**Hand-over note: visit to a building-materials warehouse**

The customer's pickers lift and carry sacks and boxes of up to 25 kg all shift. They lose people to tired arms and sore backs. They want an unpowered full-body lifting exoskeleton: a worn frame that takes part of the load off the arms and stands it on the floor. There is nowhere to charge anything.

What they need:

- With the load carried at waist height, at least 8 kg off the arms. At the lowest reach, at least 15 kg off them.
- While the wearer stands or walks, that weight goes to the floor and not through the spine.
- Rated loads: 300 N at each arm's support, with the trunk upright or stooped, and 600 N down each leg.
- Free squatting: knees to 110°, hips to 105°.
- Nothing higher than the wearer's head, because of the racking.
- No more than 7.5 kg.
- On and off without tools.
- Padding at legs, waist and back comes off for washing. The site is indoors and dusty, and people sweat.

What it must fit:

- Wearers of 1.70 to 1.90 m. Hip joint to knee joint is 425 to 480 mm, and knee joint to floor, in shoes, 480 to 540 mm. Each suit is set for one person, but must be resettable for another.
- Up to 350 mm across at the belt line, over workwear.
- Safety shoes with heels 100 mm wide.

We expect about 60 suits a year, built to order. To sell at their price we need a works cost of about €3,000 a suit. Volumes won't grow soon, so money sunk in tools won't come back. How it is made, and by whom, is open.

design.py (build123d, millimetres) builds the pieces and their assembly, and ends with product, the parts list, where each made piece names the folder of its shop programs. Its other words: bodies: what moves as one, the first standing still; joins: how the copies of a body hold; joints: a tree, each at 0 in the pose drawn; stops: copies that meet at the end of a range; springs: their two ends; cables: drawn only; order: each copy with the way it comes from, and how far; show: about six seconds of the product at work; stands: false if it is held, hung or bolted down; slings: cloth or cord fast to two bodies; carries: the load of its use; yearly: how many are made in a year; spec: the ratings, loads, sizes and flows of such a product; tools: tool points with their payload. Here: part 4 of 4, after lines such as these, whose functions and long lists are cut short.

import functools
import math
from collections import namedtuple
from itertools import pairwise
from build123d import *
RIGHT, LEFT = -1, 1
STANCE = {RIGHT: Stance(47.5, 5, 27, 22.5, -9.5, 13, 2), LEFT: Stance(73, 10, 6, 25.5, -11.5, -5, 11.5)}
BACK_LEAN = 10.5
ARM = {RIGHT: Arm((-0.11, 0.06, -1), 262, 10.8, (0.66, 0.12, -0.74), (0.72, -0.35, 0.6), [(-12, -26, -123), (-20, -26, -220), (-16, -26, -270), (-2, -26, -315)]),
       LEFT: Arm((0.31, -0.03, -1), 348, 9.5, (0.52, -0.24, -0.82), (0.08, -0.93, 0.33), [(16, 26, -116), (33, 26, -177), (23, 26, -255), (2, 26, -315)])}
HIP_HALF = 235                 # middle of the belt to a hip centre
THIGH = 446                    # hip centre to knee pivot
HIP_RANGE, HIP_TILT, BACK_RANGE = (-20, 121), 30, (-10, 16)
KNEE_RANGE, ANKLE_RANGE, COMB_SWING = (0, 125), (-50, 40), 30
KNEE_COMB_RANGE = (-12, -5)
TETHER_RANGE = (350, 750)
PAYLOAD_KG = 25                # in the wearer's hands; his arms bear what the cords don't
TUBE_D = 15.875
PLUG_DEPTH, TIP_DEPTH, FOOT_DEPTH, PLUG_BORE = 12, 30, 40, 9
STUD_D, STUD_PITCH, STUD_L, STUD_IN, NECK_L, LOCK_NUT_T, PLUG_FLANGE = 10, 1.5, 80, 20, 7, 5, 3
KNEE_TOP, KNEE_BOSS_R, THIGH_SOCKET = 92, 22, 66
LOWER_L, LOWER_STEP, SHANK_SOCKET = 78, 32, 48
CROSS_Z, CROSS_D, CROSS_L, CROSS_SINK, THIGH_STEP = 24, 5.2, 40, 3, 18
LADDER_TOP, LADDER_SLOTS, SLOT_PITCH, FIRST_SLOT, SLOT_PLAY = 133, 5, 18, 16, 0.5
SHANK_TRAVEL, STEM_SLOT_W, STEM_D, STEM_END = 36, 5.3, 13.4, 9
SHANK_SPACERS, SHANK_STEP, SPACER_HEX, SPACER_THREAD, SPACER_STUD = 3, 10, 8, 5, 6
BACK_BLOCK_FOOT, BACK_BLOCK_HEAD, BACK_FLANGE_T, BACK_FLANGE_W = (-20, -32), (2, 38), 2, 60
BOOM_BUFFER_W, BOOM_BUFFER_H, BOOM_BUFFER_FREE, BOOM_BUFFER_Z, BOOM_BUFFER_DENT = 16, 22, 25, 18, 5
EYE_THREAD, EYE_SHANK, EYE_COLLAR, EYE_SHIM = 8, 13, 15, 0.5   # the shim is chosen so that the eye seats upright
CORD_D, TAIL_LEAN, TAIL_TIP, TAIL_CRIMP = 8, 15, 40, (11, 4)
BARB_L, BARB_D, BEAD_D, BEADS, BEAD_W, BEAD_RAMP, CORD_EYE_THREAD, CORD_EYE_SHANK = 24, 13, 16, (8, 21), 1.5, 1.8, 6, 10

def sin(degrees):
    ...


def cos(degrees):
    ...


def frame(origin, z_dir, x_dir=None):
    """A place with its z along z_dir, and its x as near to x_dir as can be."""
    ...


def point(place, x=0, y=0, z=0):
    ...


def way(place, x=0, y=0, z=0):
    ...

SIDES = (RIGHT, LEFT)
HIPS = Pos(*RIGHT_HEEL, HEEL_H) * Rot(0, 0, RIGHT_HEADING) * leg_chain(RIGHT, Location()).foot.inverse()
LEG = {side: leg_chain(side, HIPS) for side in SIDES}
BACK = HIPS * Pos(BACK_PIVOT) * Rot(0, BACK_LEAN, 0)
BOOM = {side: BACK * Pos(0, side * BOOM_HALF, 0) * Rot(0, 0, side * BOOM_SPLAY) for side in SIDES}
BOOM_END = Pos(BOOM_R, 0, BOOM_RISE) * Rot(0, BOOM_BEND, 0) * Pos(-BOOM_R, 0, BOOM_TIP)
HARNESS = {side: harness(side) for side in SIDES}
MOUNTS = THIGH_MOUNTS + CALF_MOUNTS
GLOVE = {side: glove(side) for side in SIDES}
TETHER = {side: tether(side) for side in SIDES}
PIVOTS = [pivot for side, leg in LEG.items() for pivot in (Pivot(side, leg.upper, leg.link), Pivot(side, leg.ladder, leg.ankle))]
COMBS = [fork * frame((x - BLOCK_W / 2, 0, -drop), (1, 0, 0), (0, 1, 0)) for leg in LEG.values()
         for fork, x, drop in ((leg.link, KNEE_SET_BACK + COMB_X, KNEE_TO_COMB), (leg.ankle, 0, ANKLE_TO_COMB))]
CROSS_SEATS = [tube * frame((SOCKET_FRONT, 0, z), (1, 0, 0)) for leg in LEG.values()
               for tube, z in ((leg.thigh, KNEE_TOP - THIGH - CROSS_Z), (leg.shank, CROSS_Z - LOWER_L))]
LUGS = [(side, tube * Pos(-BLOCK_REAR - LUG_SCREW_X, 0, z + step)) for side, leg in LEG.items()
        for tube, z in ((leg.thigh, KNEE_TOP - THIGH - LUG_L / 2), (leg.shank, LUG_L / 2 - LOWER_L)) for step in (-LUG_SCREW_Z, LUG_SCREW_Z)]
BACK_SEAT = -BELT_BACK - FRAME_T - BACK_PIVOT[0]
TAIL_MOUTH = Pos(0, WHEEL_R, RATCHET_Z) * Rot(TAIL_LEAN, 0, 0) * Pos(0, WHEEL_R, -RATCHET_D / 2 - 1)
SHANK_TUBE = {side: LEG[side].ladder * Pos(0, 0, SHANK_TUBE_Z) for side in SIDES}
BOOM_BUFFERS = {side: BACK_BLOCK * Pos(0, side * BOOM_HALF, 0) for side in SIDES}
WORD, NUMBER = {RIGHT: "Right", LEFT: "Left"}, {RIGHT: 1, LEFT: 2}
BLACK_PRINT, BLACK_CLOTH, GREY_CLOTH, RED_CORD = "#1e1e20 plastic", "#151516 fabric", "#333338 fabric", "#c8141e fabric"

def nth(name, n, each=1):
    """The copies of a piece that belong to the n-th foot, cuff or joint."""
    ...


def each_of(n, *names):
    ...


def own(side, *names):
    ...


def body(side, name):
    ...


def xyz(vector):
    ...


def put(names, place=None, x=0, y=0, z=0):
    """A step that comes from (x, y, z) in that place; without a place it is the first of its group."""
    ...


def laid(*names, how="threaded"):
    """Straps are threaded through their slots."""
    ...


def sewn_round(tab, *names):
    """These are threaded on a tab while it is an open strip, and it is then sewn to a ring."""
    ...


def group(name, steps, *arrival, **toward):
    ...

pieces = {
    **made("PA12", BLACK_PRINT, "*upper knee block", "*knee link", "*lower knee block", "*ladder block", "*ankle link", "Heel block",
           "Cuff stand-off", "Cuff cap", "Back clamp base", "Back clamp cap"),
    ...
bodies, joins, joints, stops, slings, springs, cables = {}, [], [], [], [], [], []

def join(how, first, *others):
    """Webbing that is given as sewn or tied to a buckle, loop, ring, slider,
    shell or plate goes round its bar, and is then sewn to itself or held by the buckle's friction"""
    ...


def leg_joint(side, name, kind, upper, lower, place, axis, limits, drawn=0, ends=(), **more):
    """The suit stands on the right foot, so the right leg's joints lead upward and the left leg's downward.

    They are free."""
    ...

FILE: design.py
def screw_joint(name, on, screw, nut_, place, pitch, travel, **more):
    """A set screw that is turned with a key; it moves by travel along the z of its place."""
    bodies[name] = [screw]
    joints.append({"name": name, "type": "screw", "on": on, "moves": name, "at": xyz(place.position), "axis": xyz(way(place, z=1)), "pitch": pitch,
                   "range": sorted([0, round(360 * travel / pitch)]), "holds_by": [screw, nut_]} | more)
    return {name: round(360 * travel / pitch)}


def hip_ranges(side):
    """The rod end turns about its bolt, and tilts within a cone round it."""
    bolt = way(HIPS, y=-side)
    eye = way(frame((0, 0, 0), bolt, bolt.cross(Vector(0, 0, 1))).inverse() * LEG[side].rod_end, y=-side)
    tilt, lean = (side * math.degrees(math.asin(v)) for v in (-eye.Y, eye.X))
    room = lambda drawn, other: [round(end * math.sqrt(HIP_TILT ** 2 - other ** 2) - drawn) for end in (-1, 1)]
    return {"turn": [limit - STANCE[side].flex for limit in HIP_RANGE], "tilt": room(tilt, lean), "lean": room(lean, tilt)}


def cuff_copies(n, limb, m):
    return [*each_of(n, "Clamp liner", "Cuff stand-off", "Cuff cap", "Cuff tab", "Cuff loop"), *each_of(m, *(f"{limb} {name}" for name in ("shell", "pad", "binding", "strap"))),
            *(copy for name in ("Cap insert", "Cap screw", "Shell insert", "Shell screw") for copy in nth(name, n, 2))]


def cuff_steps(mount, n, limb, m, tube):
    """The cuff is built on its stand-off, then clamped on the tube."""
    stand_off, cap, tab, loop = each_of(n, "Cuff stand-off", "Cuff cap", "Cuff tab", "Cuff loop")
    shell, pad, edging, strap = each_of(m, *(f"{limb} {name}" for name in ("shell", "pad", "binding", "strap")))
    join("press", stand_off, *nth("Cap insert", n, 2), *nth("Shell insert", n, 2))
    join("clamp", f"Clamp liner-{n}", tube)
    join("sew", pad, edging)
    join("glue", shell, pad)  # self-adhesive hook tape, so that the pad peels off for washing and bares the screws
    join("sew", shell, tab, strap)
    join("sew", loop, tab, strap)
    clamp = mount.clamp
    lining = group(f"{limb} lining {m}", [put(pad), put(edging, clamp, y=20)], clamp, y=-20)
    steps = [put(stand_off), put(nth("Cap insert", n, 2), clamp, y=12), put(nth("Shell insert", n, 2), clamp, y=-12),
             *group(f"{limb} shell and loop {m}", sewn_round(tab, shell, loop), clamp, y=-10), put(nth("Shell screw", n, 2), clamp, y=-15), *lining, *laid(strap)]
    return [*laid(f"Clamp liner-{n}", how="wound"), *group(f"{limb} cuff {m}", steps, clamp, y=-20), put(cap, clamp, y=20), put(nth("Cap screw", n, 2), clamp, y=30)]


def pivot_steps(n, upper, lower):
    """Sleeve and washer go into the upper block; the lower one is slid on from outside and bolted."""
    side, place = PIVOTS[n - 1].side, PIVOTS[n - 1].upper
    sleeve_, washer_, bush_, bolt = each_of(n, "Pivot sleeve", "Thrust washer", "Pivot bush", "Pivot bolt")
    join("press", upper, sleeve_)
    join("press", lower, bush_)
    return [put(sleeve_, place, y=-side * 30), put(washer_, place, y=side * 20), *group(f"bushed link {n}", [put(lower), put(bush_, place, y=side * 15)], place, y=side * 30),
            put(f"Pivot washer-{n}", place, y=side * 5), put(bolt, place, y=side * 30)]


def pin_step(n, fork):
    join("snap", f"Lock pin-{n}", fork)  # its balls stay locked until the button is pressed
    return put(each_of(n, "Lock pin", "Lock pin handle"), COMBS[n - 1], z=-65)


def clamp_steps(n):
    side, place = LUGS[2 * n - 1]
    return [put(f"Cross screw-{n}", CROSS_SEATS[n - 1], z=CROSS_L + 5), put(nth("Clamp nut", n, 2), place, y=-side * 8), put(nth("Clamp screw", n, 2), place, y=side * 18)]


def foot_steps(side):
    n, foot, band = NUMBER[side], LEG[side].foot, *own(side, "heel band")
    block, sole, pad, buckle, lock, strap, disc, screw = each_of(n, "Heel block", "Stirrup", "Ground pad", "Instep buckle", "Instep ladder lock", "Instep strap", "Band washer", "Band screw")
    band_nuts, tabs = nth("Band nut", n, 4), nth("Instep tab", n, 2)
    join("press", band, *band_nuts)
    join("press", block, *nth("Sole insert", n, 2))
    join("glue", sole, pad)
    join("tie", band, *tabs)
    join("sew", buckle, tabs[0], strap)
    join("sew", lock, tabs[1], strap)
    bodies[body(side, "foot")] = [block, band, sole, pad, buckle, lock, strap, disc, screw, *band_nuts, *tabs,
                                  *nth("Heel screw", n, 3), *nth("Sole insert", n, 2), *nth("Sole screw", n, 2)]
    return [put(block), put(nth("Sole insert", n, 2), foot, z=-12),
            *group(body(side, "band"), [put(band), put(band_nuts[:3], foot, y=-side * 6), put(band_nuts[3:], foot, y=side * 6)], foot, y=-side * 10),
            put(nth("Heel screw", n, 3), foot, y=side * 30), put(sole, foot, z=-40), put(nth("Sole screw", n, 2), foot, z=-12), put(pad, foot, z=-10),
            put(disc, foot, y=-side * 5), put(screw, foot, y=-side * 12),
            *laid(*tabs), {"put": [buckle], "along": tabs[0]}, {"put": [lock], "along": tabs[1]}, *laid(strap)]


def leg_steps(side):
    """Lists one leg's bodies, joins and joints, and gives the steps that build it from the thigh down."""
    n, leg, stance = NUMBER[side], LEG[side], STANCE[side]
    knee, ankle = 2 * n - 1, 2 * n
    upper, link, lower, ladder, ankle_link = own(side, "upper knee block", "knee link", "lower knee block", "ladder block", "ankle link")
    tube, plug, stud_, rod, rod_nut, buffer_ = each_of(n, "Thigh tube", "Thigh plug", "Thigh stud", "Rod end", "Rod end nut", "Knee buffer")
    shank, plunger_, shank_pin, key_, key_washer, key_screw = each_of(n, "Shank tube", "Shank plunger", "Shank pin", "Length key", "Key washer", "Key screw")
    stop_plug, spacers, bumper = f"Shank plug-{n}", nth("Shank spacer", n, SHANK_SPACERS), each_of(n, "Shank buffer", "Buffer stud")
    upper_insert, lower_insert = nth("Cross insert", n, 2)
    fixed, turning = ("Pivot sleeve", "Thrust washer", "Pivot washer", "Pivot bolt"), ("Pivot bush", "Lock pin", "Lock pin handle")
    foot = foot_steps(side)
    bodies.update({
        body(side, "ankle link"): [ankle_link, *each_of(ankle, *turning)],
        body(side, "ladder"): [ladder, plunger_, key_, key_washer, key_screw, *each_of(ankle, *fixed)],
        body(side, "shank"): [lower, shank, shank_pin, stop_plug, *spacers, *bumper, lower_insert, f"Cross screw-{ankle}",
                              *nth("Clamp screw", ankle, 2), *nth("Clamp nut", ankle, 2), *cuff_copies(n + 2, "Calf", n)],
        body(side, "knee link"): [link, *each_of(knee, *turning)],
        body(side, "knee block"): [upper, buffer_, upper_insert, *nth("Clamp screw", knee, 2), *nth("Clamp nut", knee, 2), *each_of(knee, *fixed)],
        body(side, "thigh"): [tube, plug, stud_, rod, rod_nut, *cuff_copies(n, "Thigh", n)]})
    join("weld", tube, plug)  # TIG
    join("glue", upper, buffer_)
    join("press", upper, upper_insert)
    join("press", lower, lower_insert)
    join("clamp", lower, shank)

    leg_joint(side, "hip", "ball", "belt", "thigh", HIPS * Pos(0, side * HIP_HALF, 0), (0, -1, 0), hip_ranges(side))
    # With the cross screw taken out the tube slides to its other hole, or pulls out; the clamp takes up the play.
    unlocked = screw_joint(body(side, "thigh screw"), body(side, "knee block"), f"Cross screw-{knee}", upper_insert, CROSS_SEATS[knee - 1], 0.8, CROSS_L + 2, comes_out=True)
    leg_joint(side, "thigh length", "slide", "thigh", "knee block", leg.thigh * Pos(0, 0, KNEE_TOP - THIGH), (0, 0, -1), (0, THIGH_SOCKET), THIGH_STEP,
              ends=[[tube, upper]], holds_by=[upper, tube], comes_out=True, after=unlocked)
    leg_joint(side, "knee", "hinge", "knee block", "knee link", leg.upper, (0, 1, 0), KNEE_RANGE, stance.knee, [[upper, link]])
    leg_joint(side, "knee comb", "hinge", "knee link", "shank", leg.lower, (side, 0, 0), KNEE_COMB_RANGE, stance.knee_side, [[link, lower]] * 2)
    leg_joint(side, "shank slide", "slide", "shank", "ladder", SHANK_TUBE[side], (0, 0, -1), (0, SHANK_TRAVEL), ends=[[bumper[0], plunger_], [shank_pin, plunger_]])
    leg_joint(side, "ankle", "hinge", "ladder", "ankle link", leg.ladder, (0, -1, 0), ANKLE_RANGE, stance.ankle)
    leg_joint(side, "ankle comb", "hinge", "ankle link", "foot", leg.foot, (side, 0, 0), (-COMB_SWING, COMB_SWING), stance.ankle_side)

    thigh = [put(tube), put(plug, leg.thigh, z=25), put(stud_, leg.thigh, z=STUD_L), put(rod_nut, leg.thigh, z=40), put([rod, f"Rod end ball-{n}"], leg.thigh, z=18),
             *cuff_steps(MOUNTS[n - 1], n, "Thigh", n, tube)]
    knee_joint = [put(upper), put(upper_insert, leg.thigh, x=14), put(buffer_, leg.upper, z=-6), *pivot_steps(knee, upper, link)]
    ankle_joint = [put(ladder), put(key_, leg.ladder, y=side * 30), *pivot_steps(ankle, ladder, ankle_link)]
    stop = [put(stop_plug), *(put(part, leg.shank, z=-12) for part in [*spacers[::-1], bumper])]
    lower_leg = [put(shank), put(plunger_, leg.shank, z=-120), put(shank_pin, leg.shank, y=18), *group(body(side, "ankle"), ankle_joint, leg.shank, z=-LADDER_TOP),
                 put(key_washer, leg.ladder, y=-side * 5), put(key_screw, leg.ladder, y=-side * 20), *group(body(side, "shank stop"), stop, leg.shank, z=90),
                 put(lower, leg.shank, z=SHANK_SOCKET + 5), put(lower_insert, leg.shank, x=14), *clamp_steps(ankle), *cuff_steps(MOUNTS[n + 1], n + 2, "Calf", n, shank),
                 *group(body(side, "stirrup"), foot, leg.foot, z=-35), pin_step(ankle, ankle_link)]
    return [*thigh, *group(body(side, "knee"), knee_joint, leg.thigh, z=-THIGH_SOCKET - 5), *clamp_steps(knee),
            *group(body(side, "lower leg"), lower_leg, leg.lower, z=-35), pin_step(knee, link)]


def hip_steps(side):
    n = NUMBER[side]
    return [*group(body(side, "leg"), leg_steps(side), HIPS, y=side * 20), put(f"Hip washer-{n}", HIPS, x=25), put(f"Hip bolt-{n}", HIPS, y=side * 50)]


def belt_steps():
    frame_, pad, border, edging, cover, tab, buckle, strap, block, *block_screws = each_of(
        1, "Belt frame", "Belt pad", "Belt border", "Belt binding", "Belt cover", "Belt tab", "Belt buckle", "Belt strap", "Back block", "Upper block screw", "Lower block screw")
    join("press", frame_, *nth("Belt stud", 1, 2))  # hardened clinch studs, for this alloy
    join("press", frame_, *nth("Frame nut", 1, 6))
    join("sew", border, pad, edging)
    join("glue", pad, frame_)  # self-adhesive hook tape, as in the cuffs, so that the pad peels off for washing with its border, and bares the nuts
    join("glue", border, cover)  # hook tape too; the cover stays on the studs
    join("glue", block, *nth("Boom buffer", 1, 2))
    join("tie", strap, frame_, buckle)  # the tab is a sewn ring, captive on the bars of both
    bodies["belt"] = [frame_, pad, border, edging, cover, tab, buckle, strap, block, *block_screws, *nth("Frame nut", 1, 6), *nth("Bracket screw", 1, 4),
                      *(copy for n in (1, 2) for copy in each_of(n, "Belt stud", "Stud spacer", "Knurled nut", "Hip bracket", "Rod end ball", "Hip bolt", "Hip washer", "Boom buffer"))]
    steps = [*sewn_round(tab, frame_, buckle), put(nth("Frame nut", 1, 2), HIPS, x=20), put(block, HIPS, x=-15), put(block_screws, HIPS, x=-50), put(nth("Boom buffer", 1, 2), HIPS, x=-45)]
    for side, n in NUMBER.items():
        springs.append({"copy": f"Boom buffer-{n}", "from": ["belt", xyz(point(BOOM_BUFFERS[side], BACK_SEAT - BACK_FLANGE_T, 0, BOOM_BUFFER_Z))],
                        "to": ["back", xyz(point(BOOM_BUFFERS[side], (TUBE_D / 2 + BOOM_BUFFER_Z * sin(BACK_LEAN)) / cos(BACK_LEAN), 0, BOOM_BUFFER_Z))]})
        steps += [put([*nth("Frame nut", n + 1, 2), f"Belt stud-{n}"], HIPS, y=-side * 35), put(f"Hip bracket-{n}", HIPS, y=side * 15), put(nth("Bracket screw", n, 2), HIPS, y=side * 25)]
    steps += [*laid(cover, border, edging, pad, how="wound"), *laid(strap)]
    for side, n in NUMBER.items():
        steps += [put(f"Stud spacer-{n}", HIPS, y=side * 30), put(f"Knurled nut-{n}", HIPS, y=side * 20)]
    return steps


def boom_steps(side):
    n, boom, tip = NUMBER[side], *own(side, "boom"), BOOM[side] * BOOM_END
    foot, foot_pin, end, pin, foam, shim_, eye, screw = each_of(n, "Boom foot", "Foot pin", "Boom tip", "Tip pin", "Boom sleeve", "Eye shim", "Eye bolt", "Set screw")
    join("glue", boom, foot, end, foam)
    join("press", foot, foot_pin)
    join("press", end, pin)
    bodies["back"] += [boom, foot, foot_pin, end, pin, foam, shim_, eye, screw]
    steps = [put(boom), put(foot, BACK, z=-FOOT_DEPTH - 5), put(foot_pin, BACK, y=18), put(end, tip, z=TIP_DEPTH + 5), put(pin, tip, y=18), {"put": [foam], "along": boom},
             put(shim_, tip, z=5), put(eye, tip, z=EYE_SHANK + 5)]
    built, slid_on = group(body(side, "boom"), steps, BACK, y=side * 25)
    laid_back = {"at": xyz(BACK.position), "axis": xyz(way(BACK, y=1)), "angle": -BACK_LEAN - 65}  # clear of its cradle and its free buffer
    return [built, slid_on | {"turn": laid_back}, put(screw, BACK, z=-14)]


def harness_steps(side):
    n = NUMBER[side]
    upper, shoulder, cushion, lower, rib, front, chest = own(side, "upper strap", "shoulder strap", "shoulder cushion", "lower strap", "rib strap", "front strap", "chest strap")
    (top_tab, end_tab), (top_lock, end_lock, rib_lock) = nth("Lock tab", n, 2), nth("Ladder lock", n, 3)
    slides = dict(zip(nth("Slider", n, 3), (upper, rib, lower)))
    join("sew", "Back plate-1", upper, rib)
    join("sew", top_lock, upper, top_tab)
    join("sew", end_lock, end_tab, lower)
    join("sew", rib_lock, rib, front)
    for slide, strap in slides.items():
        join("sew", slide, strap)
    join("sew", "Front buckle-1", front)
    join("sew", "Chest buckle-1", chest)
    join("sew", cushion, shoulder, top_tab, end_tab, chest)
    join("sew", lower, "Belt cover-1")
    slings.append([lower, "back", "belt"])
    bodies["back"] += [upper, shoulder, cushion, lower, rib, front, chest, top_tab, end_tab, top_lock, end_lock, rib_lock, *slides]
    h = HARNESS[side]
    padded = [put(shoulder), *laid(cushion, how="wound"), *group(body(side, "top lock"), [put(top_lock), *laid(top_tab)], h.top_lock, z=10),
              *group(body(side, "end lock"), [put(end_lock), *laid(end_tab)], h.end_lock, z=10)]
    return [*group(body(side, "shoulder"), padded, BACK, x=30), *laid(upper, lower, rib), *({"put": [slide], "along": strap} for slide, strap in slides.items()),
            {"put": [rib_lock], "along": rib}, *laid(front, chest)]


def through_gate(names, place, lift, across):
    """A ring goes into a snap hook through its gate, or the hook on to a ring."""
    return {"put": names, "path": [xyz(point(place, *move) - place.position) for move in ((0, 0, lift), (25 * across, 0, 0))]}


def tether_steps(side):
    n, t, arm = NUMBER[side], TETHER[side], ARM[side]
    lock, rope, stop, upper_plug, lower_plug, eye, tab, ring = each_of(n, "Rope ratchet", "Red cord", "Cord stop", "Cord plug", "Eye plug", "Cord eye", "Ring tab", "Glove ring")
    upper_rings, lower_rings = (each_of(k, "Elastic ring", "Sleeve ring") for k in (2 * n - 1, 2 * n))
    elastic, cover, mitt, wrap, palm = own(side, "elastic", "tether sleeve", "glove", "wrist wrap", "palm band")
    top, end, hand = (body(side, name) for name in ("ratchet", "cord end", "glove"))
    upper_hook, lower_hook = [*each_of(2 * n - 1, "Snap hook", "Hook gate"), f"Hook barrel-{n}"], each_of(2 * n, "Snap hook", "Hook gate")
    bodies.update({top: [*upper_hook, lock, rope, stop, upper_plug, *upper_rings, elastic, cover], end: [lower_plug, *lower_rings, eye, *lower_hook], hand: [mitt, wrap, palm, tab, ring]})
    join("linked", upper_hook[0], lock)
    join("linked", lower_hook[0], eye)
    join("clamp", lock, rope)
    join("crimp", stop, rope)
    join("crimp", cover, upper_plug, upper_rings[1], lower_plug, lower_rings[1])
    join("crimp", elastic, upper_plug, upper_rings[0])
    join("sew", mitt, wrap, palm)
    join("sew", wrap, tab)
    join("tie", tab, ring)
    slings.append([cover, top, end])
    springs.append({"copy": elastic, "from": [top, xyz(point(t.sleeve, z=-BEADS[1]))], "to": [end, xyz(point(t.cord_eye, z=BEADS[1]))]})
    down, length = xyz(way(t.swing, z=-1)), round((t.swing.position - t.wrist.position).length)
    loose = {"slack": True, "holds_by": "hand"}
    joints.extend([
        {"name": body(side, "boom eye"), "type": "ball", "on": "back", "moves": top, "at": xyz(t.top_hook.position), "axis": down} | loose,
        {"name": body(side, "tether"), "type": "slide", "on": top, "moves": end, "at": xyz(t.cord_eye.position), "axis": down, "range": [limit - length for limit in TETHER_RANGE],
         "holds_by": "hand"},
        {"name": body(side, "wrist"), "type": "ball", "on": end, "moves": hand, "at": xyz(t.wrist.position), "axis": down} | loose])
    mouth = t.ratchet * TAIL_MOUTH
    tail = [mouth.position, *(t.swing.position + Vector(spot) for spot in arm.tail)]
    tip_way = (tail[-1] - tail[-2]).normalized()
    cables.extend([
        {"d": CORD_D, "finish": RED_CORD, "through": [[top, xyz(tail[0]), xyz(way(mouth, z=-1))], *([top, xyz(b), xyz((c - a).normalized())] for a, b, c in zip(tail, tail[1:], [*tail[2:], tail[-1]]))]},
        *({"d": d, "finish": "black rubber", "through": [[top, xyz(tail[-1] + tip_way * (TAIL_TIP + s) / 2), xyz(tip_way)] for s in (-long, long)]}
          for d, long in ((CORD_D + 1, TAIL_TIP), TAIL_CRIMP))])
    # The rings go on wide, and are crimped in place
    cord = [put(rope), *({"put": [name], "along": rope} for name in (lock, upper_plug, stop)), *laid(elastic), {"put": [lower_plug], "along": elastic},
            {"put": [upper_rings[0], lower_rings[0]], "along": elastic}, *laid(cover), {"put": [upper_rings[1], lower_rings[1]], "along": cover}, put(eye, t.swing, z=-15)]
    mitten = [put(mitt), *laid(wrap, palm, how="wound"), *group(body(side, "ring"), [put(ring), *laid(tab)], t.hand * GLOVE[side].tab, z=10)]
    return [through_gate(upper_hook, t.top_hook, 5, -1), {"group": top, "steps": cord}, through_gate([f"@{top}"], t.top_hook, 5.5, 1),
            through_gate(lower_hook, t.hook, 5.5, -1), {"group": hand, "steps": mitten}, through_gate([f"@{hand}"], t.hook, 6.5, 1)]


right_leg, belt, left_leg = hip_steps(RIGHT), belt_steps(), hip_steps(LEFT)
plate_inserts, plate_screws = nth("Plate insert", 1, 2), nth("Plate screw", 1, 2)
bodies["back"] = [*each_of(1, "Back axle", "Back clamp base", "Back clamp cap", "Back clamp screw", "Back clamp nut", "Back plate", "Back pad"),
                  *each_of(1, "Front buckle", "Chest buckle"), *plate_inserts, *plate_screws]
join("press", "Back clamp base-1", *plate_inserts)
join("sew", "Back plate-1", "Back pad-1")  # hook-and-loop tape
joints.append({"name": "back", "type": "hinge", "on": "belt", "moves": "back", "at": xyz(BACK.position), "axis": xyz(way(BACK, y=1)),
               "range": [limit - BACK_LEAN for limit in BACK_RANGE], "holds_by": "load"})
stops.append({"joint": "back", "at": BACK_RANGE[1] - BACK_LEAN, "between": ["Right boom-1", "Back block-1"]})
order = [
    *belt, put("Back axle-1", BACK, y=45), *boom_steps(RIGHT), *boom_steps(LEFT),
    *group("clamp base", [put("Back clamp base-1"), put([*plate_inserts, "Back clamp nut-1"], BACK, x=12)], BACK, x=15),
    put("Back clamp cap-1", BACK, x=-15), put("Back clamp screw-1", BACK, x=-35),
    *group("back plate", [put("Back plate-1"), put("Back pad-1", BACK, x=15)], BACK, x=15), put(plate_screws, BACK, x=15),
    *harness_steps(RIGHT), *harness_steps(LEFT), {"put": ["Front buckle-1"], "along": "Left front strap-1"}, {"put": ["Chest buckle-1"], "along": "Left chest strap-1"},
    *right_leg, *left_leg, *tether_steps(RIGHT), *tether_steps(LEFT)]

# A lift and a step. Each row: seconds, the back hinge, and the axes of the right and the left side
SHOW_AXES = ("hip.tilt", "hip.lean", "hip.turn", "knee", "knee comb", "shank slide", "ankle", "ankle comb",
             "boom eye.tilt", "boom eye.lean", "boom eye.turn", "tether", "wrist.tilt", "wrist.lean", "wrist.turn")
SHOW = [
    (1.3, 4, (8.8, 10.3, 22.5, 28.7, -2.5, 0, 11.1, -0.9, -13, 15, -9, 230, 1, -8, -2), (0.3, -1.8, 20.2, 23.5, -0.5, 0, 11.4, 2.1, -8, -9, -2, 144, -8, 2, 2)),  # squat, and draw the tethers out down to the load
    (0.6, -2, (4.8, 7.6, -4.3, 16.2, -2.5, 0, 8.9, 1.1, -1, 0, -1, 183, 1, -4, -1), (-1.4, -2.1, -6.3, 14.1, -0.5, 0, 9.5, -1.3, 4, -23, -7, 97, -4, 1, 1)),  # lift with the legs, while the tethers ease the arms
    (0.5, -6, (7, 6.8, -25.6, 13, -2.5, 0, 11.6, 1.7, 6, -12, 3, 133, 0, 0, 0), (1.6, -5.6, -35.2, -6, -0.5, 0, 2.2, -3.6, 13, -34, -8, 47, 0, 0, 0)),  # rise
    (0.6, -10, (-0.2, 2.8, -56.5, -22.5, -2.5, 0, -4.6, 1.3, 14, -21, 7, 93, -1, 8, 2), (-2.1, -9.4, -61.5, -25.5, -0.5, 0, -4.4, -4.3, 26, -40, -4, 7, 8, -2, -1)),  # stand straight: both knees are on their stops, 16 past centre, and the struts stand the load on the floor
    (0.8, -8, (-2.8, 4.6, -54.9, -22.5, -2.5, 0, -4.3, 4.9, 10, -19, 5, 98, -1, 8, 2), (-2.4, -1.9, -21.8, 35.7, 5, 36, 4.2, -9.4, 22, -38, -5, 12, 8, -2, -1)),  # step: the right strut stays locked, and the left shank slides out as its foot leaves the floor
    (0.7, -8, (0.3, 2.8, -55, -22.5, -2.5, 0, -5.1, 0.9, 10, -19, 6, 93, -1, 6, 2), (-1.5, -9.9, -60.1, -25.5, -0.5, 0, -4.4, -3.7, 22, -38, -5, 7, 6, -1, -1)),  # foot down, and both are locked again
    (0.7, -4, (7.9, 8.4, -16.6, 13.2, -2.5, 0, 8.9, 1.1, 5, -12, 2, 153, 0, 0, 0), (2.5, -7.1, -26.5, -4.7, -0.5, 0, 2, -1.7, 12, -33, -8, 67, 0, 0, 0)),  # lower
    (0.8, 0, [0] * len(SHOW_AXES), [0] * len(SHOW_AXES))]  # reach for the next load

product = {
    "name": "Passive full-body lifting exoskeleton",
    "yearly": 60,
    "pieces": pieces,
    "bodies": bodies,
    "joins": joins,
    "joints": joints,
    "stops": stops,
    "slings": slings,
    "springs": springs,
    # There is no supply, motor, brake, encoder, sensor or board: the wearer drives every axis. The cables are the red adjusting cords and their tips.
    "cables": cables,
    "order": order,
    "show": [{"move": {body(side, name): value for side, values in zip(SIDES, sides) for name, value in zip(SHOW_AXES, values)} | {"back": back}, "seconds": seconds}
             for seconds, back, *sides in SHOW],
    "stands": False,  # it is worn
    "tools": [{"on": f"Glove ring-{n}", "at": xyz(TETHER[side].wrist.position), "payload_kg": PAYLOAD_KG / 2} for side, n in NUMBER.items()],
    "carries": [{"on": nth("Glove ring", 1, 2), "newtons": 10 * PAYLOAD_KG}],
    "spec": {"grams": 6800, "loads": [
        *({"on": f"Eye bolt-{n}", "newtons": 300, "way": down} for n in NUMBER.values() for down in (xyz(way(BACK, z=-1)), [0, 0, -1])),
        *({"on": f"{name}-{n}", "newtons": 600, "way": xyz(way(LEG[side].thigh, z=-1))} for side, n in NUMBER.items() for name in ("Rod end", "Hip bracket"))]},
}
